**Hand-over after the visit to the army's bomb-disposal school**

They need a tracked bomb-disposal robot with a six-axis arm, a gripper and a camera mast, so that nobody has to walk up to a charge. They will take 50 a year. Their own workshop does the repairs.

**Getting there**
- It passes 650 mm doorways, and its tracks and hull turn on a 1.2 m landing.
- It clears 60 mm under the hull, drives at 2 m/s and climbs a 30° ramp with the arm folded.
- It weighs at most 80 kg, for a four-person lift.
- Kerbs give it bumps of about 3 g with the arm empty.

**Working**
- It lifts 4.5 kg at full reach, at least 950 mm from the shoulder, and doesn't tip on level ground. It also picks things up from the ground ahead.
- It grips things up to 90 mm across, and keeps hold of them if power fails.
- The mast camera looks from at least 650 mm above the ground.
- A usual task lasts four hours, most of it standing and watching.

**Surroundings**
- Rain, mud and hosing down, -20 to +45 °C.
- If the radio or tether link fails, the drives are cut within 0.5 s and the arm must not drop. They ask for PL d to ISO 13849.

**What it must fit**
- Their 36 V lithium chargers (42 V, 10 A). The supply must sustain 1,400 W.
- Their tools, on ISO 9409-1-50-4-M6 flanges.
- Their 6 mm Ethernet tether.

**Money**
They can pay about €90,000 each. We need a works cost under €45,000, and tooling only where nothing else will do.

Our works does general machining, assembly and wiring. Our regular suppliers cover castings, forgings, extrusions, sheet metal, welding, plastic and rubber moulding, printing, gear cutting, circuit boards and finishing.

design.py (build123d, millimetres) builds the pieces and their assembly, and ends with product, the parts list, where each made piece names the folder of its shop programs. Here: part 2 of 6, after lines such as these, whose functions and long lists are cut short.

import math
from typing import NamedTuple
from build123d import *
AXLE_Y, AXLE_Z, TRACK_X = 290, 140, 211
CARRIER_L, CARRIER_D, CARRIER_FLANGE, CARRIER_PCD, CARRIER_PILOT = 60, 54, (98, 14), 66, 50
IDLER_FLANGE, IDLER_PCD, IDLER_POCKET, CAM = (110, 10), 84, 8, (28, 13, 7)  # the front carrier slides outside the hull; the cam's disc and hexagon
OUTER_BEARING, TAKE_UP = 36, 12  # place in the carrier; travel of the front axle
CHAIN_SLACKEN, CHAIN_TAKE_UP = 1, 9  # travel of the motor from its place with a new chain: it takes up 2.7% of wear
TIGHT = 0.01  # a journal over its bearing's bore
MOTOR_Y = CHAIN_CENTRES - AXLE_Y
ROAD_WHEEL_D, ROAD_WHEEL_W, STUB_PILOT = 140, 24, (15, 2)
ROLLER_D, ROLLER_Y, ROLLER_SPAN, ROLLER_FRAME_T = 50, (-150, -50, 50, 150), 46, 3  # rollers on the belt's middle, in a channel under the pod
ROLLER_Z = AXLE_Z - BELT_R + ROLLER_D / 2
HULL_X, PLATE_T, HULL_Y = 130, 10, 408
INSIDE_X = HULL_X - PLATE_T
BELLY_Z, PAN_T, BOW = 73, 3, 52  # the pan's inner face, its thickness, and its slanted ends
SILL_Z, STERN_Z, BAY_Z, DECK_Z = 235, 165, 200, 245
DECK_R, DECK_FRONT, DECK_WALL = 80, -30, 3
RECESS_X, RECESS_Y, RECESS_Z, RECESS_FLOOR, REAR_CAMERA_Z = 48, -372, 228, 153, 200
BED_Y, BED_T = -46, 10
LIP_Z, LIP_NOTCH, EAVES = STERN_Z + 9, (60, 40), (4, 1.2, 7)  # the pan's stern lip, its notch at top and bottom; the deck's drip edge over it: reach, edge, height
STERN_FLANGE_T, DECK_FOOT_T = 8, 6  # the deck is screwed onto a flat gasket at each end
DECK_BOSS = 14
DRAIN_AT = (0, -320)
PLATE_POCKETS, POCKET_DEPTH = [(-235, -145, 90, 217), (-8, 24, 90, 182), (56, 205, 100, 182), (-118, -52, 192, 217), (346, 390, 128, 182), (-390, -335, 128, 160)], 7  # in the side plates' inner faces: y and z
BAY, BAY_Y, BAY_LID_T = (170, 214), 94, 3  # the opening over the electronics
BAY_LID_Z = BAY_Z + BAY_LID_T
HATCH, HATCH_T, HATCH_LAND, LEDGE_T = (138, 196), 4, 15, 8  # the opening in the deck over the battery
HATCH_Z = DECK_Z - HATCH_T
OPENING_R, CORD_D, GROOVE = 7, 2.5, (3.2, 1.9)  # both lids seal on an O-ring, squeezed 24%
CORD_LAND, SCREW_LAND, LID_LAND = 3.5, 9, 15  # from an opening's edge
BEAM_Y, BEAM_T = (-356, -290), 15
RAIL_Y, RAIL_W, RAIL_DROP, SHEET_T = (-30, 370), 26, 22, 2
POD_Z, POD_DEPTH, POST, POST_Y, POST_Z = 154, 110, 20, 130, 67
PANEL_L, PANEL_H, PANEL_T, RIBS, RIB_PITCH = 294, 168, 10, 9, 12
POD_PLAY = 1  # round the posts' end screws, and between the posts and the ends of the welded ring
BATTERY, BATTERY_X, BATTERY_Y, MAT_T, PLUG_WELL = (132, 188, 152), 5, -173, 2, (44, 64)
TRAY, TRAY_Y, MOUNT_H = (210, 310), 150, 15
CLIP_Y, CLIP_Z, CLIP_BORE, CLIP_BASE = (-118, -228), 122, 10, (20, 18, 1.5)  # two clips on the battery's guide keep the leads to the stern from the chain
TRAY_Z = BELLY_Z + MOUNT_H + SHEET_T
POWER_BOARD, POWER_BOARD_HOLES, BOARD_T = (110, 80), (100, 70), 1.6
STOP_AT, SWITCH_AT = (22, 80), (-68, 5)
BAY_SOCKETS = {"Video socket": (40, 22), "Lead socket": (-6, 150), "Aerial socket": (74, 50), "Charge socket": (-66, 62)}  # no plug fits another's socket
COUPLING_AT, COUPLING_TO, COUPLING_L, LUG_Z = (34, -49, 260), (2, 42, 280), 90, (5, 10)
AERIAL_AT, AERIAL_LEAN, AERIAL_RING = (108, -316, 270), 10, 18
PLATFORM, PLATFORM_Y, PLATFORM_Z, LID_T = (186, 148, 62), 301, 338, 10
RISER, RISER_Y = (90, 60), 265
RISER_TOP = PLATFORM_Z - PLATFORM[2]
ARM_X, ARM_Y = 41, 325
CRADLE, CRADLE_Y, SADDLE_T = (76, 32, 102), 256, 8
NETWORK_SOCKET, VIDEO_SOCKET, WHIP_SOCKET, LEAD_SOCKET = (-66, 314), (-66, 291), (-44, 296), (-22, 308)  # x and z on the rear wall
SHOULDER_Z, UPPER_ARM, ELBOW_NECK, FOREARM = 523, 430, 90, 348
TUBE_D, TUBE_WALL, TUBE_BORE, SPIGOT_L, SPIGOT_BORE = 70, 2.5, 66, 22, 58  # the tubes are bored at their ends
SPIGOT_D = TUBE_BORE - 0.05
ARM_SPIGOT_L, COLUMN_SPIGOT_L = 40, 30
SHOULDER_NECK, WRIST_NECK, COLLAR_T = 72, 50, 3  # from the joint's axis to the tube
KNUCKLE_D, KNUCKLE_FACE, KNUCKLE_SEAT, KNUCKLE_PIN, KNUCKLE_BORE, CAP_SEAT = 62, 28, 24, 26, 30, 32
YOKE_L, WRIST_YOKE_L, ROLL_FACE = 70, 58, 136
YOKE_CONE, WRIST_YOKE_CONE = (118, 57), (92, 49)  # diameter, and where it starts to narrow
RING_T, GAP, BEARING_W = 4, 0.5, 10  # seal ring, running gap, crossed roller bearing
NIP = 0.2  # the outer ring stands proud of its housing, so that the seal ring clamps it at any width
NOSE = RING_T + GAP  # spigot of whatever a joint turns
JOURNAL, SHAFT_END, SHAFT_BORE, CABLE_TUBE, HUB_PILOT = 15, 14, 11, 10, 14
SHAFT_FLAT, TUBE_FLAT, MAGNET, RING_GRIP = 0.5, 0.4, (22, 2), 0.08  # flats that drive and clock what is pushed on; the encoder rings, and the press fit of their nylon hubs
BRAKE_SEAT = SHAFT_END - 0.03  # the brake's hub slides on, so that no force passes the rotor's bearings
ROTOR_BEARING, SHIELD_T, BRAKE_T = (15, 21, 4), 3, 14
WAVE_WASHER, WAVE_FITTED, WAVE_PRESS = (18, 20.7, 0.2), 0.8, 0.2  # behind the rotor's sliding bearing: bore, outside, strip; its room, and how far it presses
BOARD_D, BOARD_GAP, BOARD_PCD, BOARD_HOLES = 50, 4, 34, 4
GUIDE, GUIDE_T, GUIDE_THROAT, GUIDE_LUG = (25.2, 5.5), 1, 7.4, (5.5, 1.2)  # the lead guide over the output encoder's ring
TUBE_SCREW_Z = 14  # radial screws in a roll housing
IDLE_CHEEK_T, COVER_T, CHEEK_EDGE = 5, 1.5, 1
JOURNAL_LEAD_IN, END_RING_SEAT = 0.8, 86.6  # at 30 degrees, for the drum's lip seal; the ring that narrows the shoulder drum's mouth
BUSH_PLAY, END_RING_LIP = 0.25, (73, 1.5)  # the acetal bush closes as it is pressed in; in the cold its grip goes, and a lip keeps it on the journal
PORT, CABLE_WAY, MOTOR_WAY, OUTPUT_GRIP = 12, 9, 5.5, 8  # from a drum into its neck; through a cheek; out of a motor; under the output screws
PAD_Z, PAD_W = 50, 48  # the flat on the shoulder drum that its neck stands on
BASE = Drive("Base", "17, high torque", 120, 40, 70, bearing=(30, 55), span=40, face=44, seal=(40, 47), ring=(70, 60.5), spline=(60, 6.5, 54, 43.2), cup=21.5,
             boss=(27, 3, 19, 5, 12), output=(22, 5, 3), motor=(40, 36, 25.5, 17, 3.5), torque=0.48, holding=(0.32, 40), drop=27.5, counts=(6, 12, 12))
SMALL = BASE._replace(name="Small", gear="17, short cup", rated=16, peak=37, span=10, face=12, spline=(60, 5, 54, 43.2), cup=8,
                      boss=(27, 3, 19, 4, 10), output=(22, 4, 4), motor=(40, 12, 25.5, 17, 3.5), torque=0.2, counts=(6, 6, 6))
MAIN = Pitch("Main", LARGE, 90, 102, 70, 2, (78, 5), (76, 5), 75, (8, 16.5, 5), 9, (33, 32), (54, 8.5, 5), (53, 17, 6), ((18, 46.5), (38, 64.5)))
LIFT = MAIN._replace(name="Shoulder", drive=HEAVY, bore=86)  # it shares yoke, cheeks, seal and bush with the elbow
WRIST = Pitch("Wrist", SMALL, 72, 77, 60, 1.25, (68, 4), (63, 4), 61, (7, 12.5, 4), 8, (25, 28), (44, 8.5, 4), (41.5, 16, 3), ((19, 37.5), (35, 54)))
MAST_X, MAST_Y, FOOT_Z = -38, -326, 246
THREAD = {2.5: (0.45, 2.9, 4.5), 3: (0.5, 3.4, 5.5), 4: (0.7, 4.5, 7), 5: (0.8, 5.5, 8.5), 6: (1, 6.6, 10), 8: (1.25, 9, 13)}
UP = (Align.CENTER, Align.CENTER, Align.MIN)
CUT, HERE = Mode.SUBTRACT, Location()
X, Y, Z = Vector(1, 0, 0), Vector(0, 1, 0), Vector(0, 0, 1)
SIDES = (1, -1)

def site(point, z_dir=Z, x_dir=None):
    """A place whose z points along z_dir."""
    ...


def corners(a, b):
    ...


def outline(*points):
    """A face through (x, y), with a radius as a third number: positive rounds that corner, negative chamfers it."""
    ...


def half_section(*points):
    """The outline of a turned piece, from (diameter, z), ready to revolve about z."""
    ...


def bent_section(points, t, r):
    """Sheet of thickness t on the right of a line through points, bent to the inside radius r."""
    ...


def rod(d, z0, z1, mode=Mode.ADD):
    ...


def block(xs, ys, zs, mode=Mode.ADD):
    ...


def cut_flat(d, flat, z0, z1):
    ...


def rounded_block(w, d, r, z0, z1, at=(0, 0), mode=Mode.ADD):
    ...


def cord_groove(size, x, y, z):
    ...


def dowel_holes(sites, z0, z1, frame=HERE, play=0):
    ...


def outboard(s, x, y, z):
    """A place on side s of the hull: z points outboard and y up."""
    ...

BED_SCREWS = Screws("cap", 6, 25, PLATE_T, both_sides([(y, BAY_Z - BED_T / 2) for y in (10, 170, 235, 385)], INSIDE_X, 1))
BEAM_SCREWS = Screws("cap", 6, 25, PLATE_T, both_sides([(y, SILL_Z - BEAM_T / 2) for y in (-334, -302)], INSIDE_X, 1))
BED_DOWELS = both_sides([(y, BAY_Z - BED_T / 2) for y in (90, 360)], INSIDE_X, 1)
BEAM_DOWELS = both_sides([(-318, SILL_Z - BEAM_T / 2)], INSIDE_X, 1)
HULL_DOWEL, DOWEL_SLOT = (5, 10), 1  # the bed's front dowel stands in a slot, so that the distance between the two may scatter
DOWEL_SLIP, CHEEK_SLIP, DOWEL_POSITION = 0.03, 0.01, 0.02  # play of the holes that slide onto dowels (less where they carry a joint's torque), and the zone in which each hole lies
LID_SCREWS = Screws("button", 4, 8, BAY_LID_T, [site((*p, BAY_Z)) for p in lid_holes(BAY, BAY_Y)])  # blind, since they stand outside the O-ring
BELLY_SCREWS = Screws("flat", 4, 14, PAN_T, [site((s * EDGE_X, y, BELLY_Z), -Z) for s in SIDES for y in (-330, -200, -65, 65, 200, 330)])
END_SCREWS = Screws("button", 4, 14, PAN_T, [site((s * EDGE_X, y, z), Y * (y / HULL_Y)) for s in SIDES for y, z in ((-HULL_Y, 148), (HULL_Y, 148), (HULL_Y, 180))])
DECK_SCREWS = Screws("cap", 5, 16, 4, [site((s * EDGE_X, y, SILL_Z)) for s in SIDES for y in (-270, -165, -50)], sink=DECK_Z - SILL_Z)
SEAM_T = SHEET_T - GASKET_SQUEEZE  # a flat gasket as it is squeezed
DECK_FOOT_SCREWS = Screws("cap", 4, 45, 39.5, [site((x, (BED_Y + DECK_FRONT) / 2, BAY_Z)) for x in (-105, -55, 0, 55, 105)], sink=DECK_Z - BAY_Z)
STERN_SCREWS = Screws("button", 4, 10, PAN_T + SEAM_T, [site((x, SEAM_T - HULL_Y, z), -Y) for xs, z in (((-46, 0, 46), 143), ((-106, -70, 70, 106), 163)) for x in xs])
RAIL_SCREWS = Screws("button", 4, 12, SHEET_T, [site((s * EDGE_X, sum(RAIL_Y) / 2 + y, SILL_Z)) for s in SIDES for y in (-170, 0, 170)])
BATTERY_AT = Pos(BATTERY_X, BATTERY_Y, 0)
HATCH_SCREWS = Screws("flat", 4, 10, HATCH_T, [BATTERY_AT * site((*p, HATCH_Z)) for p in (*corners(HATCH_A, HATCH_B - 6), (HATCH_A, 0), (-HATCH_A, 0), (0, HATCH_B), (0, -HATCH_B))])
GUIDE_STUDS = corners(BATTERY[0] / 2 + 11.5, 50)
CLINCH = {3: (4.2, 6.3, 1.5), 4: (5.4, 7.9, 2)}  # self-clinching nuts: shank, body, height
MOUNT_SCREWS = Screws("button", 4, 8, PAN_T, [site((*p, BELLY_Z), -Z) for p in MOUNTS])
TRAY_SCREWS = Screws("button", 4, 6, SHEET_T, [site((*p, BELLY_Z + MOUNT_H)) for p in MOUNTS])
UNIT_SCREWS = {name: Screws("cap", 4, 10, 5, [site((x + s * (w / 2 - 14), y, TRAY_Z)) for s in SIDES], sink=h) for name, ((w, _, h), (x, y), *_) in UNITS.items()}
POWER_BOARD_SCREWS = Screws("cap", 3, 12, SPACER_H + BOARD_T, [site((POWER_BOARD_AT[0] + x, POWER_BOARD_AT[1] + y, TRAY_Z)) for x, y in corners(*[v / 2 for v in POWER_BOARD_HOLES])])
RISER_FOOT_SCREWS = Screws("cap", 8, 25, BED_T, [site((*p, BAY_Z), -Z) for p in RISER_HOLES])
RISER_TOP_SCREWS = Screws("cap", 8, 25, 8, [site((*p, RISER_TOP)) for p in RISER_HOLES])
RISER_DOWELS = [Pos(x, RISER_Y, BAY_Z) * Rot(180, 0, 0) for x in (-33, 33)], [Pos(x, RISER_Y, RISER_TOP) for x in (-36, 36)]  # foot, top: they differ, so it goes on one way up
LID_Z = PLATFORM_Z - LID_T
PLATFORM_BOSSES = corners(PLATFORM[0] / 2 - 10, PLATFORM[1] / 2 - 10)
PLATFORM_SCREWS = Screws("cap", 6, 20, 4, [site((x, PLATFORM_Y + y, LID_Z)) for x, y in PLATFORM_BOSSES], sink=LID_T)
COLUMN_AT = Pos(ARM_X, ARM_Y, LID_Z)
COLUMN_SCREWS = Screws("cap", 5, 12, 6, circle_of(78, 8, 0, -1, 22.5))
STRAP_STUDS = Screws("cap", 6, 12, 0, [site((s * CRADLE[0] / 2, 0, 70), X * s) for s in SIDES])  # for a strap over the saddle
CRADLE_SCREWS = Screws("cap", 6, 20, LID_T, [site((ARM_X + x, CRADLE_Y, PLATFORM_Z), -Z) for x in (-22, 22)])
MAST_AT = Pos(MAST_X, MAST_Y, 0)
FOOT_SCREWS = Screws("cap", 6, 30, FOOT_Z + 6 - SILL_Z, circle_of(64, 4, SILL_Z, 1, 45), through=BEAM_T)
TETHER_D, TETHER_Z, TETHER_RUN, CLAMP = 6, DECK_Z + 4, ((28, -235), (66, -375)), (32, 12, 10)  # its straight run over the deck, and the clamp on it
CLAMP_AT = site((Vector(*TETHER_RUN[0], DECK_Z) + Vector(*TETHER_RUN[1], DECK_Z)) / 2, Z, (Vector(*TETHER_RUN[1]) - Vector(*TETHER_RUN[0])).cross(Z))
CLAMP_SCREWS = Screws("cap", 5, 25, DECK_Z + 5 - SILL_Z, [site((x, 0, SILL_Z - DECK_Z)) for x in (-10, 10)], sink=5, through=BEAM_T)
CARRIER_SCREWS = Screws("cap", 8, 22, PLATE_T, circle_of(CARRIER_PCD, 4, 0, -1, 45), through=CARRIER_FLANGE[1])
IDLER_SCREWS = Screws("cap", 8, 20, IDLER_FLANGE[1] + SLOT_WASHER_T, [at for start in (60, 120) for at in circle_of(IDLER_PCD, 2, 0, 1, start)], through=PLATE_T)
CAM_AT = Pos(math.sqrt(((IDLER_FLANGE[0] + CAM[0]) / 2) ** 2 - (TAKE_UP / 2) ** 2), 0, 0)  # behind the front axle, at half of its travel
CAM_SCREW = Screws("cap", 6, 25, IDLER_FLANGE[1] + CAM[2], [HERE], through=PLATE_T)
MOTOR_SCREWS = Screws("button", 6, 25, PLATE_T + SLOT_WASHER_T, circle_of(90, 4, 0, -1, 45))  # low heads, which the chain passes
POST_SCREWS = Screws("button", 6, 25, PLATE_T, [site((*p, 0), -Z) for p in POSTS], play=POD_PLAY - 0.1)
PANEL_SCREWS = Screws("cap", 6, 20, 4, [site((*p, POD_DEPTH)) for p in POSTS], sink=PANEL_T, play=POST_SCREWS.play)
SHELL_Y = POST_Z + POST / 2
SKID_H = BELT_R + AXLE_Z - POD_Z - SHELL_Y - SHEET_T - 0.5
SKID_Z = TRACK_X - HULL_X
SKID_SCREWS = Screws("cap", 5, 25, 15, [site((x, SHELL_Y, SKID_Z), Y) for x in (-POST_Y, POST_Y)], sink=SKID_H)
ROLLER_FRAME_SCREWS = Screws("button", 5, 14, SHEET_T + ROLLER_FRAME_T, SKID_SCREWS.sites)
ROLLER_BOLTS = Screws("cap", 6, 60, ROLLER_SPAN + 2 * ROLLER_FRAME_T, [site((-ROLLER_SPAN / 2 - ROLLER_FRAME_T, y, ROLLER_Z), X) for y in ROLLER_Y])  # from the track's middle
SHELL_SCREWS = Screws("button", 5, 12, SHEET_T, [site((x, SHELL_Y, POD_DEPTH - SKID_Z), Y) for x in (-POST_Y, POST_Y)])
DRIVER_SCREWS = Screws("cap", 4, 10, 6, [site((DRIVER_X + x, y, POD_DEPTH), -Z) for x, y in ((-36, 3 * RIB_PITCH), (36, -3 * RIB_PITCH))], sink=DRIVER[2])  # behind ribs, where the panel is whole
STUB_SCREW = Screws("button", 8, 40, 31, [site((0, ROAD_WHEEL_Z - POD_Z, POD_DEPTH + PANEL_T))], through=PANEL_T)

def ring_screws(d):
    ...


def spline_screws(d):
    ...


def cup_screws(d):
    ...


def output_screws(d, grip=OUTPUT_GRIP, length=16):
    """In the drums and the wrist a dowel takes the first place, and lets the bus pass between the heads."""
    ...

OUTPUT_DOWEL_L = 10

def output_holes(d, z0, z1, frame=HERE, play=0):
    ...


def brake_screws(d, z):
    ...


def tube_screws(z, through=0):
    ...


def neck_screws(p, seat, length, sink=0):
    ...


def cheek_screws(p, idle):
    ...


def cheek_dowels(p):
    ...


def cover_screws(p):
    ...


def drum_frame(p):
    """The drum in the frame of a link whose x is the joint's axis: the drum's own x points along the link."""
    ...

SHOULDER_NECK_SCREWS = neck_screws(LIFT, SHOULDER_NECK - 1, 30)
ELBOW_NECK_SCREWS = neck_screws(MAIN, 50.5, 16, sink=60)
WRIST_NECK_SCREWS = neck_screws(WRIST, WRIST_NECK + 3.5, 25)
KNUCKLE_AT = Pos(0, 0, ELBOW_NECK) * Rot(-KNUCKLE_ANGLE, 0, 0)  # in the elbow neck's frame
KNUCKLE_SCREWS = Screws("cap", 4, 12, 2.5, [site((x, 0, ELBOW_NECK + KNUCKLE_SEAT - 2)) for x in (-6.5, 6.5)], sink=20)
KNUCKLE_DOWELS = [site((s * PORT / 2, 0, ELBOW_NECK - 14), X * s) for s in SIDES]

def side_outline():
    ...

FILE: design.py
def make_side_plate(side):
    """From its inner face; the left plate is the right one's mirror image."""
    own = Pos(-INSIDE_X, 0, 0)
    rear, front, motor = [own * outboard(1, HULL_X, y, AXLE_Z) for y in (-AXLE_Y, AXLE_Y, MOTOR_Y)]
    pod = own * outboard(1, HULL_X, 0, POD_Z)
    with BuildPart() as plate:
        extrude(side_outline(), PLATE_T, dir=X)
        for y0, y1, z0, z1 in PLATE_POCKETS:
            extrude(Plane.YZ * outline((y0, z0, 8), (y1, z0, 8), (y1, z1, 8), (y0, z1, 8)), POCKET_DEPTH, dir=X, mode=CUT)
        with Locations(rear):
            rod(CARRIER_PILOT, -PLATE_T, 0, CUT)
        with BuildSketch(Plane(motor)):  # slots for tensioning the chain
            with Locations(((CHAIN_TAKE_UP - CHAIN_SLACKEN) / 2, 0)):
                SlotCenterToCenter(CHAIN_TAKE_UP + CHAIN_SLACKEN, CARRIER_PILOT)
                with Locations(*[s.position for s in MOTOR_SCREWS.sites]):
                    SlotCenterToCenter(CHAIN_TAKE_UP + CHAIN_SLACKEN, THREAD[MOTOR_SCREWS.d][1])
        extrude(amount=-PLATE_T, mode=CUT)
        with BuildSketch(Plane(front)):  # a blind guide for the front carrier
            SlotCenterToCenter(TAKE_UP, CARRIER_PILOT)
        extrude(amount=-IDLER_POCKET, mode=CUT)
        IDLER_SCREWS.tap(front)
        CAM_SCREW.tap(front * Rot(0, 0, 180) * CAM_AT)
        with Locations(pod * Pos(*POD_GLAND)):
            rod(GLAND_D, -PLATE_T, 0, CUT)
        dowel_holes([BED_DOWELS[0], BEAM_DOWELS[0]], 0, PLATE_T, own)
        with BuildSketch(Plane(own * BED_DOWELS[1])):
            SlotCenterToCenter(DOWEL_SLOT, HULL_DOWEL[0] + DOWEL_SLIP)
        extrude(amount=PLATE_T, mode=CUT)
        CARRIER_SCREWS.clear(rear)
        POST_SCREWS.clear(pod)
        for screws in (BED_SCREWS, BEAM_SCREWS):
            screws.clear(own)
        for screws in (BELLY_SCREWS, END_SCREWS, DECK_SCREWS, RAIL_SCREWS):
            screws.tap(own)
        if side < 0:
            mirror(about=Plane.YZ, mode=Mode.REPLACE)
    return plate.part


POD_GLAND, GLAND_D, GROMMET_OVER = (40, 0), 16, 1.2  # cable way from the hull into each pod
POD_LEADS, MAST_LEADS = [(-2.6, -2, 4.2), (2.6, -2, 4.2), (-2.2, 3.2, 3), (2.2, 3.2, 3)], [(-3, 0, 4), (3, 0, 3)]  # in their sealing grommets: x, y, diameter
PAN_LINE = [(-HULL_Y, LIP_Z), (-HULL_Y, BELLY_Z + BOW), (BOW - HULL_Y, BELLY_Z), (HULL_Y - BOW, BELLY_Z), (HULL_Y, BELLY_Z + BOW), (HULL_Y, BAY_Z)]


def lip_notch():
    top, bottom = LIP_NOTCH
    return outline((-top, LIP_Z + 1), (-bottom, RECESS_FLOOR, 5), (bottom, RECESS_FLOOR, 5), (top, LIP_Z + 1))


def stern_band():
    """The strip along the pan's lip on which the deck seals: x and z."""
    half = [(57, 133), (76, 152), (INSIDE_X - 0.5, 152), (INSIDE_X - 0.5, STERN_Z + 0.5), (HULL_X, STERN_Z + 0.5), (HULL_X, LIP_Z)]
    return outline(*half, *[(-x, z) for x, z in half[::-1]])


def recess_outline():
    return outline((-RECESS_X, RECESS_FLOOR), (RECESS_X, RECESS_FLOOR), (RECESS_X, RECESS_Z, 12), (-RECESS_X, RECESS_Z, 12))


def make_stern_gasket():
    with BuildPart() as gasket:
        extrude(stern_band() - lip_notch() - recess_outline(), SHEET_T, dir=Z)
        with Locations(*[(at.position.X, at.position.Z) for at in STERN_SCREWS.sites]):
            rod(THREAD[STERN_SCREWS.d][1], 0, SHEET_T, CUT)
    return gasket.part


def make_deck_gasket():
    with BuildPart() as gasket:
        block((-INSIDE_X, INSIDE_X), (BED_Y, DECK_FRONT), (BAY_Z, BAY_Z + SHEET_T))
        DECK_FOOT_SCREWS.clear()
    return gasket.part


def make_belly_pan():
    with BuildPart() as pan:
        extrude(Plane.YZ * bent_section(PAN_LINE, PAN_T, 4), HULL_X, both=True)
        extrude(Plane.XZ * lip_notch(), 2 * HULL_Y, dir=-Y, mode=CUT)
        with Locations(DRAIN_AT):
            rod(12.3, BELLY_Z - PAN_T, BELLY_Z, CUT)
        for screws in (BELLY_SCREWS, END_SCREWS, STERN_SCREWS, MOUNT_SCREWS):
            screws.clear()
        with Locations(*[BATTERY_AT * Pos(*p) for p in GUIDE_STUDS]):
            rod(4, BELLY_Z - PAN_T, BELLY_Z, CUT)
    return pan.part


def clinch_holes(screws, sheet):
    with screws.places(HERE):
        rod(CLINCH[screws.d][0], -sheet, 0, CUT)


def make_battery_hatch():
    """Lies flush in the deck; the pack lifts out under it by its handle."""
    with BuildPart() as hatch:
        rounded_block(*[v + 2 * HATCH_LAND for v in HATCH], 10, HATCH_Z, DECK_Z, (BATTERY_X, BATTERY_Y))
        cord_groove(HATCH, BATTERY_X, BATTERY_Y, HATCH_Z + GROOVE[1])
        HATCH_SCREWS.clear()
    return hatch.part


def make_arm_bed():
    with BuildPart() as bed:
        block((-INSIDE_X, INSIDE_X), (BED_Y, HULL_Y), (BAY_Z - BED_T, BAY_Z))
        rounded_block(180, 80, 12, BAY_Z - BED_T, BAY_Z - 4, (0, 352), CUT)
        rounded_block(*BAY, OPENING_R, BAY_Z - BED_T, BAY_Z, (0, BAY_Y), CUT)
        cord_groove(BAY, 0, BAY_Y, BAY_Z)
        LID_SCREWS.tap()
        DECK_FOOT_SCREWS.tap()
        with Locations((0, RISER_Y)):
            rod(30, BAY_Z - BED_T, BAY_Z, CUT)
        RISER_FOOT_SCREWS.clear()
        BED_SCREWS.tap()
        dowel_holes(RISER_DOWELS[0], 0, BED_T, play=DOWEL_SLIP)
        dowel_holes(BED_DOWELS, -HULL_DOWEL[1] / 2 - 1, 0)
    return bed.part


def make_mast_beam():
    with BuildPart() as beam:
        block((-INSIDE_X, INSIDE_X), BEAM_Y, (SILL_Z - BEAM_T, SILL_Z))
        rounded_block(30, 42, 10, SILL_Z - BEAM_T, SILL_Z, (81, sum(BEAM_Y) / 2), CUT)
        with Locations(MAST_AT):
            rod(24, SILL_Z - BEAM_T, SILL_Z, CUT)
        FOOT_SCREWS.tap(MAST_AT)
        BEAM_SCREWS.tap()
        CLAMP_SCREWS.tap(CLAMP_AT)
        dowel_holes(BEAM_DOWELS, -HULL_DOWEL[1] / 2 - 1, 0)
    return beam.part


AERIAL_FRAME = Pos(*AERIAL_AT) * Rot(-AERIAL_LEAN, 0, 0)
COUPLING = site(COUPLING_AT, Vector(*COUPLING_TO) - Vector(*COUPLING_AT))
REAR_CAMERA_AT = site((0, RECESS_Y, REAR_CAMERA_Z), -Y)


def ring_groove(frame, d, width, depth):
    revolve(frame * half_section((d - width, -depth), (d + width, -depth), (d + width, 0), (d - width, 0)), Axis(frame), mode=CUT)


def make_deck():
    def crown(inset, low):
        return Plane.YZ * outline((DECK_FRONT - inset, low), (DECK_FRONT - inset, DECK_Z - inset, 4), (inset - HULL_Y, DECK_Z - inset, DECK_R - inset - 0.5), (inset - HULL_Y, low))

    with BuildPart() as deck:
        extrude(crown(0, STERN_Z), HULL_X, both=True)
        with BuildPart(mode=CUT):
            extrude(crown(DECK_WALL, STERN_Z - 1), INSIDE_X + 0.01, both=True)
            block((-RECESS_X - DECK_WALL, RECESS_X + DECK_WALL), (-HULL_Y, RECESS_Y + DECK_WALL), (STERN_Z, DECK_Z), CUT)
            for y in (-240, -150):  # ribs
                block((-HULL_X, HULL_X), (y - 1.5, y + 1.5), (DECK_Z - 18, DECK_Z), CUT)
            block((-126, -76), (-280, -40), (DECK_Z - 5, DECK_Z), CUT)
            with DECK_SCREWS.places(HERE):  # bosses round the counterbores, in which rain stands
                rod(DECK_BOSS, 0, DECK_Z - SILL_Z, CUT)
            rounded_block(*[v + 2 * HATCH_LAND + 5 for v in HATCH], 12, HATCH_Z - LEDGE_T, DECK_Z, (BATTERY_X, BATTERY_Y), CUT)
        with Locations(CLAMP_AT):  # the tether's clamp is screwed through to the mast beam
            block((-CLAMP[0] / 2, CLAMP[0] / 2), (-CLAMP[1] / 2, CLAMP[1] / 2), (SILL_Z - DECK_Z, 0))
        block((0.3 - INSIDE_X, INSIDE_X - 0.3), (BED_Y, DECK_FRONT), (BAY_Z, BAY_Z + SEAM_T + DECK_FOOT_T))  # the front wall's foot
        with DECK_FOOT_SCREWS.places(HERE):
            block((-5.5, 5.5), (-5.5, 6), (0, DECK_Z - BAY_Z - 1))
        block((-HULL_X, HULL_X), (BED_Y, 0), (0, BAY_Z + SEAM_T), CUT)
        block((-RECESS_X - DECK_WALL, RECESS_X + DECK_WALL), (-HULL_Y, RECESS_Y + DECK_WALL), (RECESS_FLOOR - DECK_WALL, STERN_Z))
        extrude(Plane.XZ.offset(HULL_Y) * stern_band(), SEAM_T + STERN_FLANGE_T, dir=Y)  # a flange behind the pan's lip, and eaves over it
        block((-HULL_X, HULL_X), (-HULL_Y, SEAM_T - HULL_Y), (0, LIP_Z + 0.3), CUT)
        reach, edge, height = EAVES
        eaves = Plane.YZ * Pos(-HULL_Y, LIP_Z + 0.3) * outline((2, 0), (2, height), (-reach, edge), (-reach, 0))
        for s in SIDES:
            extrude(Pos(s * HULL_X, 0, 0) * eaves, HULL_X - LIP_NOTCH[0] + 2, dir=X * -s)
            extrude(Pos(s * (INSIDE_X - 0.3), 0, 0) * side_outline(), PLATE_T + 1, dir=X * s, mode=CUT)
        with STERN_SCREWS.places(HERE):
            rod(5, 1 - STERN_FLANGE_T, 0, CUT)  # heat-set inserts
        extrude(Plane.XZ.offset(-RECESS_Y) * recess_outline(), 50, dir=-Y, mode=CUT)
        stern = deck.faces().filter_by(GeomType.CYLINDER).sort_by(SortBy.AREA)[-1]
        fillet(stern.edges().filter_by_position(Axis.X, -RECESS_X - 1, RECESS_X + 1).filter_by_position(Axis.Z, LIP_Z, RECESS_Z + 1), DECK_WALL / 2)
        with Locations(REAR_CAMERA_AT):
            rod(20.3, -DECK_WALL, 0, CUT)
        with BuildSketch(Plane.XY.offset(DECK_Z)):  # two rows of blind louvres along the left edge
            with Locations((-101, -160)):
                with GridLocations(24, 14, 2, 16):
                    SlotOverall(17, 6)
        extrude(amount=-2.5, mode=CUT)
        with Locations(MAST_AT):
            rod(76, SILL_Z, FOOT_Z)
            rod(24, SILL_Z, FOOT_Z, CUT)
        with Locations(AERIAL_FRAME):
            block((-17, 17), (-17, 17), (-30, 0))
            rod(27, -40, -6, CUT)
            rod(12.5, -6, 0, CUT)
        ring_groove(AERIAL_FRAME, AERIAL_RING + CORD_D, *GROOVE)
        with Locations(COUPLING):  # a lug holds the tether's coupling
            rod(20, *LUG_Z)
            block((-10, 10), (0, 21), LUG_Z)
            rod(12.5, *LUG_Z, CUT)
        rounded_block(*[v + 2 * HATCH_LAND + 0.8 for v in HATCH], 10.4, HATCH_Z, DECK_Z, (BATTERY_X, BATTERY_Y), CUT)
        rounded_block(*HATCH, OPENING_R, DECK_Z - 20, DECK_Z, (BATTERY_X, BATTERY_Y), CUT)
        with HATCH_SCREWS.places(HERE):
            rod(5, -LEDGE_T + 1, 0, CUT)  # heat-set inserts
        FOOT_SCREWS.clear(MAST_AT)
        CLAMP_SCREWS.clear(CLAMP_AT)
        DECK_SCREWS.clear()
        DECK_FOOT_SCREWS.clear()
    return deck.part


def make_bay_lid():
    with BuildPart() as lid:
        rounded_block(*[v + 2 * LID_LAND for v in BAY], 6, BAY_Z, BAY_LID_Z, (0, BAY_Y))
        for at, d in [(STOP_AT, 22.3), (SWITCH_AT, 22.3), *[(p, 12.3) for p in BAY_SOCKETS.values()]]:
            with Locations(at):
                rod(d, BAY_Z, BAY_LID_Z, CUT)
        LID_SCREWS.clear()
    return lid.part


RAIL_LINE = [(HULL_X, SILL_Z), (HULL_X - RAIL_W, SILL_Z), (HULL_X - RAIL_W, SILL_Z - RAIL_DROP)]


def make_bay_rail():
    half = (RAIL_Y[1] - RAIL_Y[0]) / 2 - 0.5
    with BuildPart() as rail:
        extrude(Plane.XZ * bent_section(RAIL_LINE, SHEET_T, 2), half, both=True)
        low = SILL_Z - RAIL_DROP
        extrude(Plane.YZ * outline((40 - half, low - 1), (half - 40, low - 1), (half - 90, low + 10, 120), (90 - half, low + 10, 120)), HULL_X, dir=X, mode=CUT)
        RAIL_SCREWS.clear(Pos(0, -sum(RAIL_Y) / 2, 0))
    return rail.part


def make_pod_post():
    own = Pos(-POST_Y, -POST_Z, 0)
    with BuildPart() as post:
        with BuildSketch():
            RectangleRounded(POST, POST, 2)
        extrude(amount=POD_DEPTH)
        for screws in (POST_SCREWS, PANEL_SCREWS, SKID_SCREWS, SHELL_SCREWS):
            screws.tap(own)
    return post.part


SHELL_X = POST_Y + POST / 2 + POD_PLAY
SHELL_LINE = [(SHELL_X, 0), (SHELL_X, SHELL_Y), (-SHELL_X, SHELL_Y), (-SHELL_X, 0)]


def make_pod_shell():
    """Two are welded into a ring, whose edges press into the gaskets."""
    with BuildPart() as shell:
        extrude(Pos(0, 0, SEAM_T) * bent_section(SHELL_LINE, SHEET_T, 2), POD_DEPTH - 2 * SEAM_T, dir=Z)
        SHELL_SCREWS.clear()
        SKID_SCREWS._replace(sink=0).clear()
    return shell.part


def make_pod_gasket():
    w, h = 2 * SHELL_X - POD_PLAY, 2 * SHELL_Y
    with BuildPart() as gasket:
        rounded_block(w + 9, h + 8, 6, 0, SHEET_T)
        rounded_block(w, h, 2, 0, SHEET_T, mode=CUT)
    return gasket.part

def make_pod_panel():
    with BuildPart() as panel:
        rounded_block(PANEL_L, PANEL_H, 8, POD_DEPTH, POD_DEPTH + PANEL_T)
        with BuildSketch(Plane.XY.offset(POD_DEPTH + PANEL_T)):  # cooling ribs over the motor and its driver
            with Locations((0, 12)):
                with GridLocations(1, RIB_PITCH, 1, RIBS + 1):
                    SlotOverall(2 * POST_Y - 24, 7)
        extrude(amount=-3, mode=CUT)
        PANEL_SCREWS.clear()
        STUB_SCREW.tap()
        with STUB_SCREW.places(HERE):
            rod(STUB_PILOT[0], -STUB_PILOT[1], 0, CUT)
        for turn in (0, 180):  # the driver sits forward of the motor on either side
            DRIVER_SCREWS.tap(Rot(0, 0, turn))
    return panel.part


def make_skid():
    low, end = SHELL_Y + SHEET_T, POST_Y + 14
    with BuildPart() as skid:
        extrude(Pos(0, 0, SKID_Z) * outline((-end, low), (end, low), (end, low + SKID_H, 10), (-end, low + SKID_H, 10)), 15, both=True)
        SKID_SCREWS.clear()
    return skid.part


ROLLER_WEB_Z, ROLLER_EYE = POD_Z - SHELL_Y - SHEET_T - ROLLER_FRAME_T, 8
ROLLER_LINE = [(s * ROLLER_SPAN / 2, z) for s, z in ((1, ROLLER_Z - ROLLER_EYE), (1, ROLLER_WEB_Z), (-1, ROLLER_WEB_Z), (-1, ROLLER_Z - ROLLER_EYE))]


def make_roller_frame():
    """Its sides are cut back between the rollers, so that a kerb can press the belt in without reaching them."""
    low, high, end = ROLLER_Z - ROLLER_EYE, ROLLER_WEB_Z - 17, ROLLER_Y[-1] + ROLLER_EYE + 2
    with BuildPart() as frame:
        extrude(Plane.XZ * bent_section(ROLLER_LINE, ROLLER_FRAME_T, 4), end, both=True)
        for y0, y1 in zip(ROLLER_Y, ROLLER_Y[1:]):
            extrude(Plane.YZ * outline((y0 + 7, low - 1), (y1 - 7, low - 1), (y1 - 20, high, 10), (y0 + 20, high, 10)), ROLLER_SPAN, both=True, mode=CUT)
        with Locations(*[(0, s * POST_Y) for s in SIDES]):
            rod(THREAD[ROLLER_FRAME_SCREWS.d][1], ROLLER_WEB_Z, ROLLER_WEB_Z + ROLLER_FRAME_T, CUT)
        ROLLER_BOLTS.clear()
    return frame.part


BATTERY_Z, GUIDE_X, GUIDE_FOOT = BELLY_Z + SHEET_T, BATTERY[0] / 2 + 0.5, 18
BATTERY_TRAY_LINE = [(s * (BATTERY[1] / 2 + 0.5), z) for s, z in ((-1, BATTERY_Z + 60), (-1, BATTERY_Z), (1, BATTERY_Z), (1, BATTERY_Z + 60))]
GUIDE_LINE = [(GUIDE_X + GUIDE_FOOT, BATTERY_Z), (GUIDE_X, BATTERY_Z), (GUIDE_X, BATTERY_Z + 60)]
TRAY_LINE = [(-TRAY[0] / 2, TRAY_Z + 25), (-TRAY[0] / 2, TRAY_Z), (TRAY[0] / 2, TRAY_Z), (TRAY[0] / 2, TRAY_Z + 25)]
CLIP_SITES = [site((BATTERY_X - GUIDE_X - SHEET_T, y, CLIP_Z), -X) for y in CLIP_Y]


def make_battery_tray():
    with BuildPart() as tray:
        extrude(Plane.YZ * bent_section(BATTERY_TRAY_LINE, SHEET_T, 2), GUIDE_X + GUIDE_FOOT, both=True)
        for s in SIDES:  # the leads to the stern pass its corners
            w = GUIDE_X + GUIDE_FOOT
            extrude(Plane.XZ * outline((s * w, BATTERY_Z + 14), (s * w, BATTERY_Z + 60), (s * (w - 40), BATTERY_Z + 60)), BATTERY[1], both=True, mode=CUT)
        with Locations(*GUIDE_STUDS):
            rod(THREAD[4][1], BELLY_Z, BATTERY_Z, CUT)
    return tray.part


def make_battery_guide():
    with BuildPart() as guide:
        extrude(Plane.XZ * bent_section(GUIDE_LINE, SHEET_T, 2), 70, both=True)
        with Locations(*GUIDE_STUDS):
            rod(THREAD[4][1], BATTERY_Z, BATTERY_Z + SHEET_T, CUT)
    return guide.part


def make_electronics_tray():
    with BuildPart() as tray:
        extrude(Plane.XZ.offset(-TRAY_Y) * bent_section(TRAY_LINE, SHEET_T, 2), TRAY[1] / 2, both=True)
        TRAY_SCREWS.clear()
        for screws in (POWER_BOARD_SCREWS, *UNIT_SCREWS.values()):
            clinch_holes(screws, SHEET_T)
    return tray.part


def make_power_board():
    with BuildPart() as board:
        Box(*POWER_BOARD, BOARD_T, align=UP)
        with GridLocations(*POWER_BOARD_HOLES, 2, 2):
            Hole(1.6)
    return board.part


# ================================================================ platform
RISER_SOCKET = site((-6, RISER_Y - RISER[1] / 2, 250), -Y)
PLATFORM_REAR = PLATFORM_Y - PLATFORM[1] / 2
SOCKET_SITES = {piece: site((x, PLATFORM_REAR, z), -Y) for piece, (x, z) in
                (("Network socket", NETWORK_SOCKET), ("Lead socket", LEAD_SOCKET), ("Video socket", VIDEO_SOCKET), ("Whip socket", WHIP_SOCKET))}


def make_riser():
    with BuildPart() as riser:
        rounded_block(*RISER, 8, BAY_Z, RISER_TOP, (0, RISER_Y))
        rounded_block(48, 44, 12, BAY_Z, RISER_TOP, (0, RISER_Y), CUT)
        RISER_FOOT_SCREWS.tap()
        RISER_TOP_SCREWS.tap()
        dowel_holes(sum(RISER_DOWELS, []), -HULL_DOWEL[1] / 2 - 1, 0)
        with Locations(RISER_SOCKET):
            rod(12, -10, 0, CUT)  # M12 x 1 panel socket
    return riser.part


def make_platform():
    w, d, _ = PLATFORM
    with BuildPart() as box:
        rounded_block(w, d, 6, RISER_TOP, LID_Z, (0, PLATFORM_Y))
        with BuildSketch(Plane.XY.offset(LID_Z).shift_origin((0, PLATFORM_Y, LID_Z))) as room:
            Rectangle(w - 8, d - 8)
            with Locations(*PLATFORM_BOSSES):
                Rectangle(15, 15, mode=CUT)
            fillet([v for v in room.vertices() if abs(v.X) > w / 2 - 5 or abs(v.Y) > d / 2 - 5], 7.5)
        extrude(amount=RISER_TOP + RISER_TOP_SCREWS.grip - LID_Z, mode=CUT)
        with Locations((0, RISER_Y)):
            rod(30, RISER_TOP, LID_Z, CUT)
        RISER_TOP_SCREWS.clear()
        dowel_holes(RISER_DOWELS[1], 0, RISER_TOP_SCREWS.grip, play=DOWEL_SLIP)
        PLATFORM_SCREWS.tap()
        with Locations(*SOCKET_SITES.values()):
            rod(12, -7, 0, CUT)  # M12 x 1 panel sockets
    return box.part


def make_platform_lid():
    with BuildPart() as lid:
        rounded_block(*PLATFORM[:2], 6, LID_Z, PLATFORM_Z, (0, PLATFORM_Y))
        chamfer(lid.edges().group_by(Axis.Z)[-1], 3)
        with Locations(COLUMN_AT):
            rod(TUBE_BORE, 0, LID_T, CUT)
        COLUMN_SCREWS.tap(COLUMN_AT)
        CRADLE_SCREWS.clear()
        PLATFORM_SCREWS.clear()
    return lid.part


CRADLE_AT = Pos(ARM_X, CRADLE_Y, PLATFORM_Z)
SADDLE_AXIS = site((0, 0, CRADLE[2] + 30), Y)
SADDLE_D, SADDLE_W, SADDLE_ARC, SADDLE_EDGE = 88, 27, 108, 2.5


def make_cradle():
    w, d, h = CRADLE
    with BuildPart() as cradle:
        block((-w / 2, w / 2), (-d / 2, d / 2), (0, h))
        with Locations(SADDLE_AXIS):
            rod(SADDLE_D + 2 * SADDLE_T, -d, d, CUT)
        extrude(Plane.XZ.offset(d / 2) * outline((-28, 8, 4), (28, 8, 4), (28, 22, 4), (-28, 22, 4)), 3, dir=Y, mode=CUT)
        CRADLE_SCREWS.tap(CRADLE_AT.inverse())
        STRAP_STUDS.tap()
    return cradle.part


def make_saddle():
    with BuildPart() as saddle:
        with BuildSketch(Plane.XZ) as crescent:
            with BuildLine():
                middle = CenterArc((0, SADDLE_AXIS.position.Z), (SADDLE_D + SADDLE_T) / 2, -90 - SADDLE_ARC / 2, SADDLE_ARC)
            SlotArc(middle, SADDLE_T)
        extrude(crescent.sketch, SADDLE_W / 2, both=True)
        fillet(saddle.faces().filter_by(Axis.Y).edges(), SADDLE_EDGE)
    return saddle.part


# ================================================================ inside of an arm joint
def housing_bore(d):
    """The seats of bearing and gear, from the gear's lead-in back to the output face."""
    room = max(math.ceil(d.spline[3] + 2), d.bearing[0] + 10)
    return [(d.spline[0] + 1, d.flange + 3), (d.spline[0] + 0.02, d.flange + 2.51), (d.spline[0] + 0.02, d.seat), (room, d.seat), (room, d.span), (d.bearing[1], d.span), (d.bearing[1], NIP, -0.4)]


def housing_screws(d):
    """Those that hold a roll housing in its tube."""
    return tube_screws(TUBE_SCREW_Z, (TUBE_BORE - d.bearing[1]) / 2 + 0.3 if d is BASE else 0)


def make_roll_housing(d):
    end = d.flange + 3
    with BuildPart() as housing:
        revolve(half_section((SPIGOT_D, NIP), (SPIGOT_D, end, -1), *housing_bore(d)), Axis.Z)
        for screws in (ring_screws(d), spline_screws(d), housing_screws(d)):
            screws.tap()
    return housing.part


PAD_BAND = 2 * math.ceil(math.hypot(PAD_Z, PAD_W / 2))


def drum_mouth(p):
    """The seats of lip seal and bush, from the drum's open end inward."""
    seal = p.length - p.seal[1]
    return [(p.seal[0], p.length, -0.4), (p.seal[0], seal), (p.bush[0], seal), (p.bush[0], p.bush_at)]


def drum_section(p):
    """The shoulder's drum is turned with a band, of which only the neck's pad is left."""
    low, high = p.middle - PAD_W / 2, p.middle + PAD_W / 2
    band = [(p.d, low - 4), (PAD_BAND, low), (PAD_BAND, high), (p.d, high + 4)] if p is LIFT else []
    mouth = [(END_RING_SEAT, p.length, -0.4), (END_RING_SEAT, p.bush_at - END_RING_LIP[1])] if p is LIFT else drum_mouth(p)
    step = [(p.bore, p.drive.flange + 3)] if p.bore > p.drive.spline[0] + 1 else []
    return half_section((p.d, NIP, -0.5), *band, (p.d, p.length, -0.5), *mouth, (p.bore, mouth[-1][1]), *step, *housing_bore(p.drive))


def make_drum(p):
    d, own = p.drive, drum_frame(p).inverse()
    with BuildPart() as drum:
        revolve(drum_section(p), Axis.Z)
        if p is LIFT:
            r, w = p.d / 2, PAD_W / 2
            turn = math.atan2(w, PAD_Z) + math.acos(r / math.hypot(w, PAD_Z))
            with BuildSketch():
                Circle(PAD_BAND)
                Circle(r, mode=CUT)
                add(outline((0, 0), (r * math.cos(turn), -r * math.sin(turn)), (PAD_Z, -w), (PAD_Z, w), (r * math.cos(turn), r * math.sin(turn))), mode=CUT)
            extrude(amount=p.length, mode=CUT)
        ring_screws(d).tap()
        spline_screws(d).tap()
        neck_screws(p, 0, 0).tap(own)
        with Locations(own):
            rod(PORT, p.bore / 2 - 3, p.foot, CUT)
    return drum.part


def make_end_ring():
    """Pressed into the shoulder's drum behind its gear and motor."""
    p, d, (lip, t) = LIFT, END_RING_SEAT + 0.08, END_RING_LIP
    with BuildPart() as ring:
        revolve(half_section((lip, p.bush_at - t), (d, p.bush_at - t, -0.5), (d, p.length), *drum_mouth(p), (lip, p.bush_at)), Axis.Z)
    return ring.part


def make_drum_bush(p):
    """It keeps the idle cheek's journal in the middle of the seal."""
    bore, d, length = p.journal + BUSH_PLAY, p.bush[0] + 0.08, p.bush[1]
    with BuildPart() as bush:
        revolve(half_section((bore, 0), (d, 0, -0.4), (d, length), (bore, length, -0.4)), Axis.Z)
    return bush.part


def make_seal_ring(d):
    with BuildPart() as ring:
        revolve(half_section((d.seal[1], -RING_T, -0.3), (d.ring[0], -RING_T, -0.5), (d.ring[0], 0), (d.seal[1], 0)), Axis.Z)
        ring_screws(d).clear()
    return ring.part


def output_hub_section(d):
    """A lip behind the bearing takes the tilting load; the flexspline is centred in it."""
    seat, lip, back = d.bearing[0] + TIGHT, d.bearing[0] + 9, d.face + (1 if d.face > d.span else 2)
    return half_section((CABLE_TUBE + 0.03, -2), (HUB_PILOT - 0.03, -2, -0.4), (HUB_PILOT - 0.03, 0), (seat, 0, -0.5), (seat, d.span, 0.4), (lip, d.span), (lip, back),
                        (d.boss[0] + 0.02, back, -0.3), (d.boss[0] + 0.02, d.face), (CABLE_TUBE + 0.03, d.face, -0.3))


def make_output_hub(d):
    with BuildPart() as hub:
        revolve(output_hub_section(d), Axis.Z)
        cup_screws(d).tap()
        output_screws(d).tap()
        output_holes(d, 0, OUTPUT_DOWEL_L / 2 + 1)
    return hub.part


BASE_SPACERS = [(bore, d, BASE.span - 2 * BEARING_W) for bore, d in ((BASE.bearing[0] + 0.1, 37), (48, BASE.bearing[1] - 0.1))]


def make_cable_tube(d):
    """The output encoder's ring is pushed on up to the end of the flat."""
    with BuildPart() as tube:
        rod(CABLE_TUBE, -OUTPUT_GRIP, d.top)
        rod(CABLE_TUBE - 2, -OUTPUT_GRIP, d.top, CUT)
        cut_flat(CABLE_TUBE, TUBE_FLAT, d.top - MAGNET[1], d.top)
    return tube.part


def make_motor_can(d):
    od, back = d.motor[0], d.shield + SHIELD_T
    with BuildPart() as can:
        revolve(half_section((od + 1, d.flange, -0.3), (d.spline[0] - 0.02, d.flange, -0.4), (d.spline[0] - 0.02, d.flange + 3), (od + 4, d.flange + 3), (od + 4, back), (od + 1, back, -0.3),
                             (od + 1, d.shield), (od + 0.05, d.shield), (od + 0.05, d.stack), (od - 3, d.stack), (od - 3, d.flange + 3.5), (od + 1, d.flange + 3.5)), Axis.Z)
        spline_screws(d).clear()
        with Locations(d.lead):
            rod(MOTOR_WAY, -1, 3, CUT)
    return can.part


def make_end_shield(d):
    """From its outer face inward; the same piece closes both ends of the can. The front bearing is bonded in its seat, and the rear one slides."""
    od, seat, w = d.motor[0] + 1.07, ROTOR_BEARING[1] + 0.02, ROTOR_BEARING[2]
    with BuildPart() as shield:
        revolve(half_section((seat - 2, 0), (od, 0), (od, SHIELD_T, -0.3), (seat + 4, SHIELD_T), (seat + 4, w + 1), (seat, w + 1, -0.3), (seat, 1), (seat - 2, 1)), Axis.Z)
        brake_screws(d, 0).tap(Rot(0, 180, 0))
    return shield.part


def shaft_flats(d):
    """From the shoulder to the end: for the wave generator, and for the brake's hub and the encoder ring."""
    return (d.flange - 0.3, d.seat + 0.3), (d.brake + 0.5, d.brake + BRAKE_T + 0.5 + MAGNET[1])


def make_rotor_shaft(d):
    seat, stack, shoulder = d.motor[3] - 0.03, d.stack, SMALL.motor[3] - 0.03
    front, back, ((gear, start), (hub, end)) = d.flange + 5.5, d.shield - 2 - WAVE_FITTED, shaft_flats(d)
    bonded, journal = SHAFT_END - 0.03, JOURNAL + TIGHT
    relief = [(seat, stack + d.motor[1]), (shoulder, stack + d.motor[1])] if seat > shoulder else []
    with BuildPart() as shaft:
        revolve(half_section((SHAFT_BORE, start), (bonded, start, -0.4), (bonded, gear), (journal, gear), (journal, front), (shoulder, front), (shoulder, stack - 1.5),
                             (seat + 2.5, stack - 1.5), (seat + 2.5, stack), (seat, stack), *relief, (shoulder, back), (journal, back),
                             (journal, hub), (BRAKE_SEAT, hub), (BRAKE_SEAT, end, -0.4), (SHAFT_BORE, end)), Axis.Z)
        for span in shaft_flats(d):
            cut_flat(SHAFT_END, SHAFT_FLAT, *span)
    return shaft.part


def make_servo_board():
    with BuildPart() as board:
        Cylinder(BOARD_D / 2, BOARD_T, align=UP)
        Hole(CABLE_TUBE / 2 + 1)
        with PolarLocations(BOARD_PCD / 2, BOARD_HOLES, 45):
            Hole(1.35)
    return board.part


def make_lead_guide():
    """Stands on the servo board. It keeps the bus off the turning ring and the tube's mouth, and its finger clamps the leads, so that they twist along the tube and not at their plugs."""
    (d, h), (lug, t), gap = GUIDE, GUIDE_LUG, 1.2
    with BuildPart() as guide:
        with BuildSketch():
            with PolarLocations(0, BOARD_HOLES // 2, 45, 180):
                SlotCenterToCenter(BOARD_PCD, lug)
            Circle(d / 2 - GUIDE_T, mode=CUT)
        extrude(amount=t)
        revolve(half_section((d, 0), (d, h, 1.5), (GUIDE_THROAT, h, 0.7), (GUIDE_THROAT, h - GUIDE_T), (d - 2 * GUIDE_T, h - GUIDE_T), (d - 2 * GUIDE_T, 0)), Axis.Z)
        finger = outline((5.8, h), (5.8, h + gap + 0.9, 0.6), (-5.2, h + gap + 0.9, 0.4), (-5.2, h + 0.8), (-4.4, h + 0.8), (-4.4, h + gap), (4.6, h + gap), (4.6, h))
        extrude(Plane.YZ.offset(-9) * finger, 2.5, dir=X)
        with PolarLocations(BOARD_PCD / 2, BOARD_HOLES, 45):
            rod(THREAD[2.5][1], 0, t, CUT)
    return guide.part


# ================================================================ yokes and cheeks
def cheek_outline(p, z, inset=0):
    """A disc like the drum's end, with a tail that reaches down over the yoke."""
    far, r, big = p.tail[0], p.tail[1] - inset, p.d / 2 - inset
    cos = (big - r) / far
    sin = math.sqrt(1 - cos * cos)
    with BuildSketch(Plane.XY.offset(z), mode=Mode.PRIVATE) as sketch:
        with BuildLine():
            disc = ThreePointArc((big * cos, big * sin), (-big, 0), (big * cos, -big * sin))
            tail = ThreePointArc((far + r * cos, -r * sin), (far + r, 0), (far + r * cos, r * sin))
            Line(disc @ 1, tail @ 0)
            Line(tail @ 1, disc @ 0)
        make_face()
    return sketch.sketch


def make_drive_cheek(p):
    d, back, floor = p.drive, -NOSE - p.cheek, -OUTPUT_GRIP
    with BuildPart() as cheek:
        extrude(cheek_outline(p, back), p.cheek, dir=Z)
        chamfer(cheek.edges().group_by(Axis.Z)[0], CHEEK_EDGE)
        revolve(half_section((0, -NOSE), (d.seal[0], -NOSE), (d.seal[0], 0, -0.5), (0, 0)), Axis.Z)
        rod(HUB_PILOT, back, 0, CUT)
        with BuildSketch(Plane.XY.offset(back)):  # room for the screw heads, and the cable's channel to the yoke
            Circle(d.output[0] / 2 + 6)
            with Locations((p.screws[0] / 2, 0)):
                SlotCenterToCenter(p.screws[0], CABLE_WAY)
            with Locations((p.screws[0], 0)):
                SlotCenterToCenter(2 * p.screws[1], math.ceil(THREAD[p.screws[2]][2] + 0.5), rotation=90)
        extrude(amount=floor - back, mode=CUT)
        with Locations((p.screws[0], 0)):
            rod(CABLE_WAY, back, -NOSE, CUT)
        with Locations(*cheek_dowels(p)):
            rod(p.dowels[2] + CHEEK_SLIP, -1, p.cheek, CUT)
        output_screws(d).clear()
        output_holes(d, floor, 0)
        cheek_screws(p, False).clear()
        cover_screws(p).tap()
    return cheek.part


def make_cheek_cover(p):
    with BuildPart() as cover:
        extrude(cheek_outline(p, -NOSE - p.cheek, CHEEK_EDGE), COVER_T, dir=-Z)
        cover_screws(p).clear()
    return cover.part


def make_idle_cheek(p):
    """Its journal runs in the drum's lip seal, which puts no load on it along the axis."""
    face, end = p.length + GAP, p.bush_at + 0.5
    with BuildPart() as cheek:
        extrude(cheek_outline(p, face), IDLE_CHEEK_T, dir=Z)
        chamfer(cheek.edges().group_by(Axis.Z)[-1], CHEEK_EDGE)
        revolve(half_section((0, face), (p.journal, face), (p.journal, end + JOURNAL_LEAD_IN / math.tan(math.radians(30))), (p.journal - 2 * JOURNAL_LEAD_IN, end), (0, end)), Axis.Z)
        rod(p.journal - 2 * p.wall, end, face + IDLE_CHEEK_T - 2, CUT)
        cheek_screws(p, True).clear()
    return cheek.part


def shape_yoke(p):
    """Flats for the cheeks, slanted faces that let the neck swing, and the holes in the flats. z runs from the joint's axis into the yoke."""
    (top_w, top), (low_w, low) = p.roof
    own = drum_frame(p)
    for s in SIDES:
        block((s * p.half, s * 2 * p.half), (-60, 60), (0, 80), CUT)
        extrude(Plane.YZ * outline((s * top_w, top), (s * (2 * low_w - top_w), 2 * low - top), (s * 70, 2 * low - top), (s * 70, top)), 60, both=True, mode=CUT)
    cheek_screws(p, False).tap(own)
    cheek_screws(p, True).tap(own)
    with Locations(*[own * at for at in cheek_dowels(p)]):
        rod(p.dowels[2], 0, DOWEL_L + 1, CUT)


DOWEL_L, YOKE_ROOM, FLUTE_D, YOKE_FLUTES = 16, 32, 10, corners(12, 39)
YOKE_SEAT = Pos(0, 0, YOKE_L + NOSE)  # where the hub that carries the yoke has its face


def yoke_section():
    top, end = MAIN.roof[0][1], YOKE_L + NOSE
    return half_section((YOKE_ROOM, top, -0.4), (YOKE_CONE[0], top), YOKE_CONE, (TUBE_D, YOKE_L), (BASE.seal[0], YOKE_L), (BASE.seal[0], end, -0.5), (HUB_PILOT, end, -0.3), (HUB_PILOT, end - 8), (YOKE_ROOM, end - 8))


def make_yoke():
    with BuildPart() as yoke:
        revolve(yoke_section(), Axis.Z)
        shape_yoke(MAIN)
        with Locations(site((0, 0, MAIN.screws[0]), -X)):
            rod(CABLE_WAY, 0, MAIN.half, CUT)
        with Locations(*YOKE_FLUTES):
            rod(FLUTE_D, MAIN.roof[0][1], YOKE_L, CUT)
        output_screws(BASE).clear(YOKE_SEAT)
        output_holes(BASE, -OUTPUT_GRIP, 0, YOKE_SEAT, DOWEL_SLIP)
    return yoke.part


SLIP_RING, SLIP_ROTOR, WRIST_LEAD_X, WRIST_SPIGOT_L = (12.5, 16), (5, 12), -17, 12
SLIP_SEAT = SLIP_RING[0] + 1.5  # a soft sleeve lets the capsule follow its rotor


def wrist_yoke_section():
    top, end, seat, floor = WRIST.roof[0][1], WRIST_YOKE_L + WRIST_SPIGOT_L, WRIST_YOKE_L - SLIP_RING[1], WRIST_YOKE_L - 4
    return half_section((0, top), (WRIST_YOKE_CONE[0], top), WRIST_YOKE_CONE, (TUBE_D, WRIST_YOKE_L), (SPIGOT_D, WRIST_YOKE_L), (SPIGOT_D, end, -1), (SPIGOT_BORE, end), (SPIGOT_BORE, floor),
                        (SLIP_SEAT, floor, -0.3), (SLIP_SEAT, seat), (0, seat))


def make_wrist_yoke():
    with BuildPart() as yoke:
        revolve(wrist_yoke_section(), Axis.Z)
        shape_yoke(WRIST)
        with Locations(site((0, 0, WRIST.screws[0]), -X)):  # it runs on behind the slip ring, whose fixed leads leave there
            rod(CABLE_WAY, 0, WRIST.half, CUT)
        with Locations((WRIST_LEAD_X, 0)):
            rod(12, WRIST.screws[0] - CABLE_WAY / 2 - 0.5, WRIST_YOKE_L, CUT)
        tube_screws(WRIST_YOKE_L + WRIST_SPIGOT_L / 2, 4.3).tap()
    return yoke.part


# ================================================================ links
def saddle_on(p):
    with Locations(site((0, 0, 0), X)):
        rod(p.d, -50, 50, CUT)


NECKS = {LIFT: (SHOULDER_NECK_SCREWS, SHOULDER_NECK, PAD_W, ARM_SPIGOT_L), WRIST: (WRIST_NECK_SCREWS, WRIST_NECK, 42, SPIGOT_L)}  # screws, distance to the tube, waist, spigot


def neck_section(p):
    screws, tube, waist, spigot = NECKS[p]
    floor, foot = screws.sites[0].position.Z + screws.grip, PAD_Z if p is LIFT else p.d / 2 - 10
    flare = [(waist, tube - COLLAR_T - 6), (TUBE_D, tube - COLLAR_T)] if p is WRIST else [(waist, tube - COLLAR_T - 2, 8), (TUBE_D, tube - COLLAR_T - 2, -1)]
    return half_section((PORT, foot), (waist, foot), *flare, (TUBE_D, tube), (SPIGOT_D, tube), (SPIGOT_D, tube + spigot, -1), (SPIGOT_BORE, tube + spigot), (SPIGOT_BORE, floor), (PORT, floor, -1))


def make_neck(p):
    """Joins a drum to its tube."""
    screws, tube, *_ = NECKS[p]
    with BuildPart() as neck:
        revolve(neck_section(p), Axis.Z)
        if p is WRIST:
            saddle_on(p)
        screws.clear()
        tube_screws(tube + TUBE_SCREW_Z, 4.3).tap()
    return neck.part


def elbow_neck_section():
    seat, pin, foot, top = ELBOW_NECK - KNUCKLE_SEAT, KNUCKLE_PIN - 0.04, MAIN.d / 2 - 10, KNUCKLE_SCREWS.sites[0].position.Z
    flange = ELBOW_NECK_SCREWS.sites[0].position.Z + ELBOW_NECK_SCREWS.grip
    return half_section((PORT, foot), (50, foot), (50, flange, -0.5), (42, flange), (37, seat - 4), (37, seat), (pin, seat), (pin, top, -1), (0, top), (0, ELBOW_NECK + 6), (PORT, ELBOW_NECK + 6))


def make_elbow_neck():
    with BuildPart() as neck:
        revolve(elbow_neck_section(), Axis.Z)
        saddle_on(MAIN)
        ELBOW_NECK_SCREWS.clear()
        KNUCKLE_SCREWS.tap()
        with Locations(site((0, 0, ELBOW_NECK), Y)):
            rod(10, 0, KNUCKLE_PIN, CUT)  # the cable leaves toward the forearm
        with Locations(*KNUCKLE_DOWELS):
            rod(6, -2, KNUCKLE_PIN, CUT)
    return neck.part


KNUCKLE_OUTPUT = output_screws(SMALL, 5, 12)
KNUCKLE_BACK, KNUCKLE_RING = -26, 12


def dome(low, high):
    """The part of the knuckle's ball between two heights."""
    with BuildSketch(Plane.XZ, mode=Mode.PRIVATE) as sketch:
        Circle(KNUCKLE_D / 2)
        with Locations((0, low)):
            Rectangle(KNUCKLE_D, high - low, align=Align.MIN, mode=Mode.INTERSECT)
    return sketch.sketch


def make_knuckle():
    face, own = KNUCKLE_FACE, KNUCKLE_AT.inverse()
    with BuildPart() as knuckle:
        revolve(dome(KNUCKLE_BACK, 0), Axis.Z)
        revolve(half_section((0, 0), (KNUCKLE_D, 0), (TUBE_D - 3, face - KNUCKLE_RING), (TUBE_D, face - KNUCKLE_RING, -0.5), (TUBE_D, face - NOSE), (SMALL.seal[0], face - NOSE), (SMALL.seal[0], face, -0.5), (0, face)), Axis.Z)
        rod(KNUCKLE_BORE, KNUCKLE_BACK, face - KNUCKLE_OUTPUT.grip, CUT)
        rod(CAP_SEAT, KNUCKLE_BACK, KNUCKLE_BACK + 5, CUT)
        rod(HUB_PILOT, 0, face, CUT)
        KNUCKLE_OUTPUT.clear(Pos(0, 0, face))
        output_holes(SMALL, -KNUCKLE_OUTPUT.grip, 0, Pos(0, 0, face))
        with Locations(own):
            rod(38, 0, ELBOW_NECK - KNUCKLE_SEAT, CUT)
            rod(KNUCKLE_PIN, 0, KNUCKLE_SCREWS.sites[0].position.Z, CUT)
        KNUCKLE_SCREWS.clear(own)
        with Locations(*[own * at for at in KNUCKLE_DOWELS]):
            rod(6.02, 0, KNUCKLE_D, CUT)
    return knuckle.part


def make_knuckle_cap():
    with BuildPart() as cap:
        revolve(dome(-KNUCKLE_D / 2, KNUCKLE_BACK), Axis.Z)
        revolve(half_section((0, KNUCKLE_BACK), (CAP_SEAT + 0.08, KNUCKLE_BACK), (CAP_SEAT + 0.08, KNUCKLE_BACK + 4, -0.5), (0, KNUCKLE_BACK + 4)), Axis.Z)
    return cap.part


def make_tube_plug():
    """Ends the upper arm in the same face as an output hub, so that both yokes are one piece. z as in a joint."""
    top, recess = -NOSE + COLLAR_T, BASE.seal[0] + 0.05
    with BuildPart() as plug:
        revolve(half_section((recess, -NOSE, -0.4), (TUBE_D, -NOSE), (TUBE_D, top), (SPIGOT_D, top), (SPIGOT_D, top + ARM_SPIGOT_L, -1), (SPIGOT_BORE, top + ARM_SPIGOT_L),
                             (SPIGOT_BORE, 9), (HUB_PILOT, 9, -1), (HUB_PILOT, 0), (recess, 0)), Axis.Z)
        output_screws(BASE)._replace(through=9).tap()
        output_holes(BASE, 0, 9)
        tube_screws(TUBE_SCREW_Z, 4.3).tap()
    return plug.part


def make_column_foot():
    top = LID_T + COLUMN_SPIGOT_L
    with BuildPart() as foot:
        revolve(half_section((SPIGOT_BORE, -6), (90 - 2, -6, -0.5), (90 - 2, 0), (SPIGOT_D, 0), (SPIGOT_D, top, -1), (SPIGOT_BORE, top)), Axis.Z)
        COLUMN_SCREWS.clear()
        tube_screws(LID_T + TUBE_SCREW_Z, 4.3).tap()
    return foot.part


TUBES = {  # length, the two rows of screws, and how deep each end is bored
    "Column": (SHOULDER_Z - YOKE_L - NOSE - PLATFORM_Z, TUBE_SCREW_Z, TUBE_SCREW_Z, COLUMN_SPIGOT_L + 1, BASE.flange + 4),
    "Upper arm tube": (UPPER_ARM - SHOULDER_NECK - YOKE_L - COLLAR_T, TUBE_SCREW_Z, TUBE_SCREW_Z + NOSE - COLLAR_T, ARM_SPIGOT_L + 1, ARM_SPIGOT_L + 1),
    "Forearm tube": (FOREARM - KNUCKLE_FACE - WRIST_NECK, TUBE_SCREW_Z, TUBE_SCREW_Z, SMALL.flange + 4, SPIGOT_L + 1),
    "Wrist barrel": (ROLL_FACE - WRIST_YOKE_L, WRIST_SPIGOT_L / 2, TUBE_SCREW_Z, WRIST_SPIGOT_L + 1, SMALL.flange + 4),
}


def tube_rows(name):
    length, first, last, *_ = TUBES[name]
    return tube_screws(first), tube_screws(length - last)
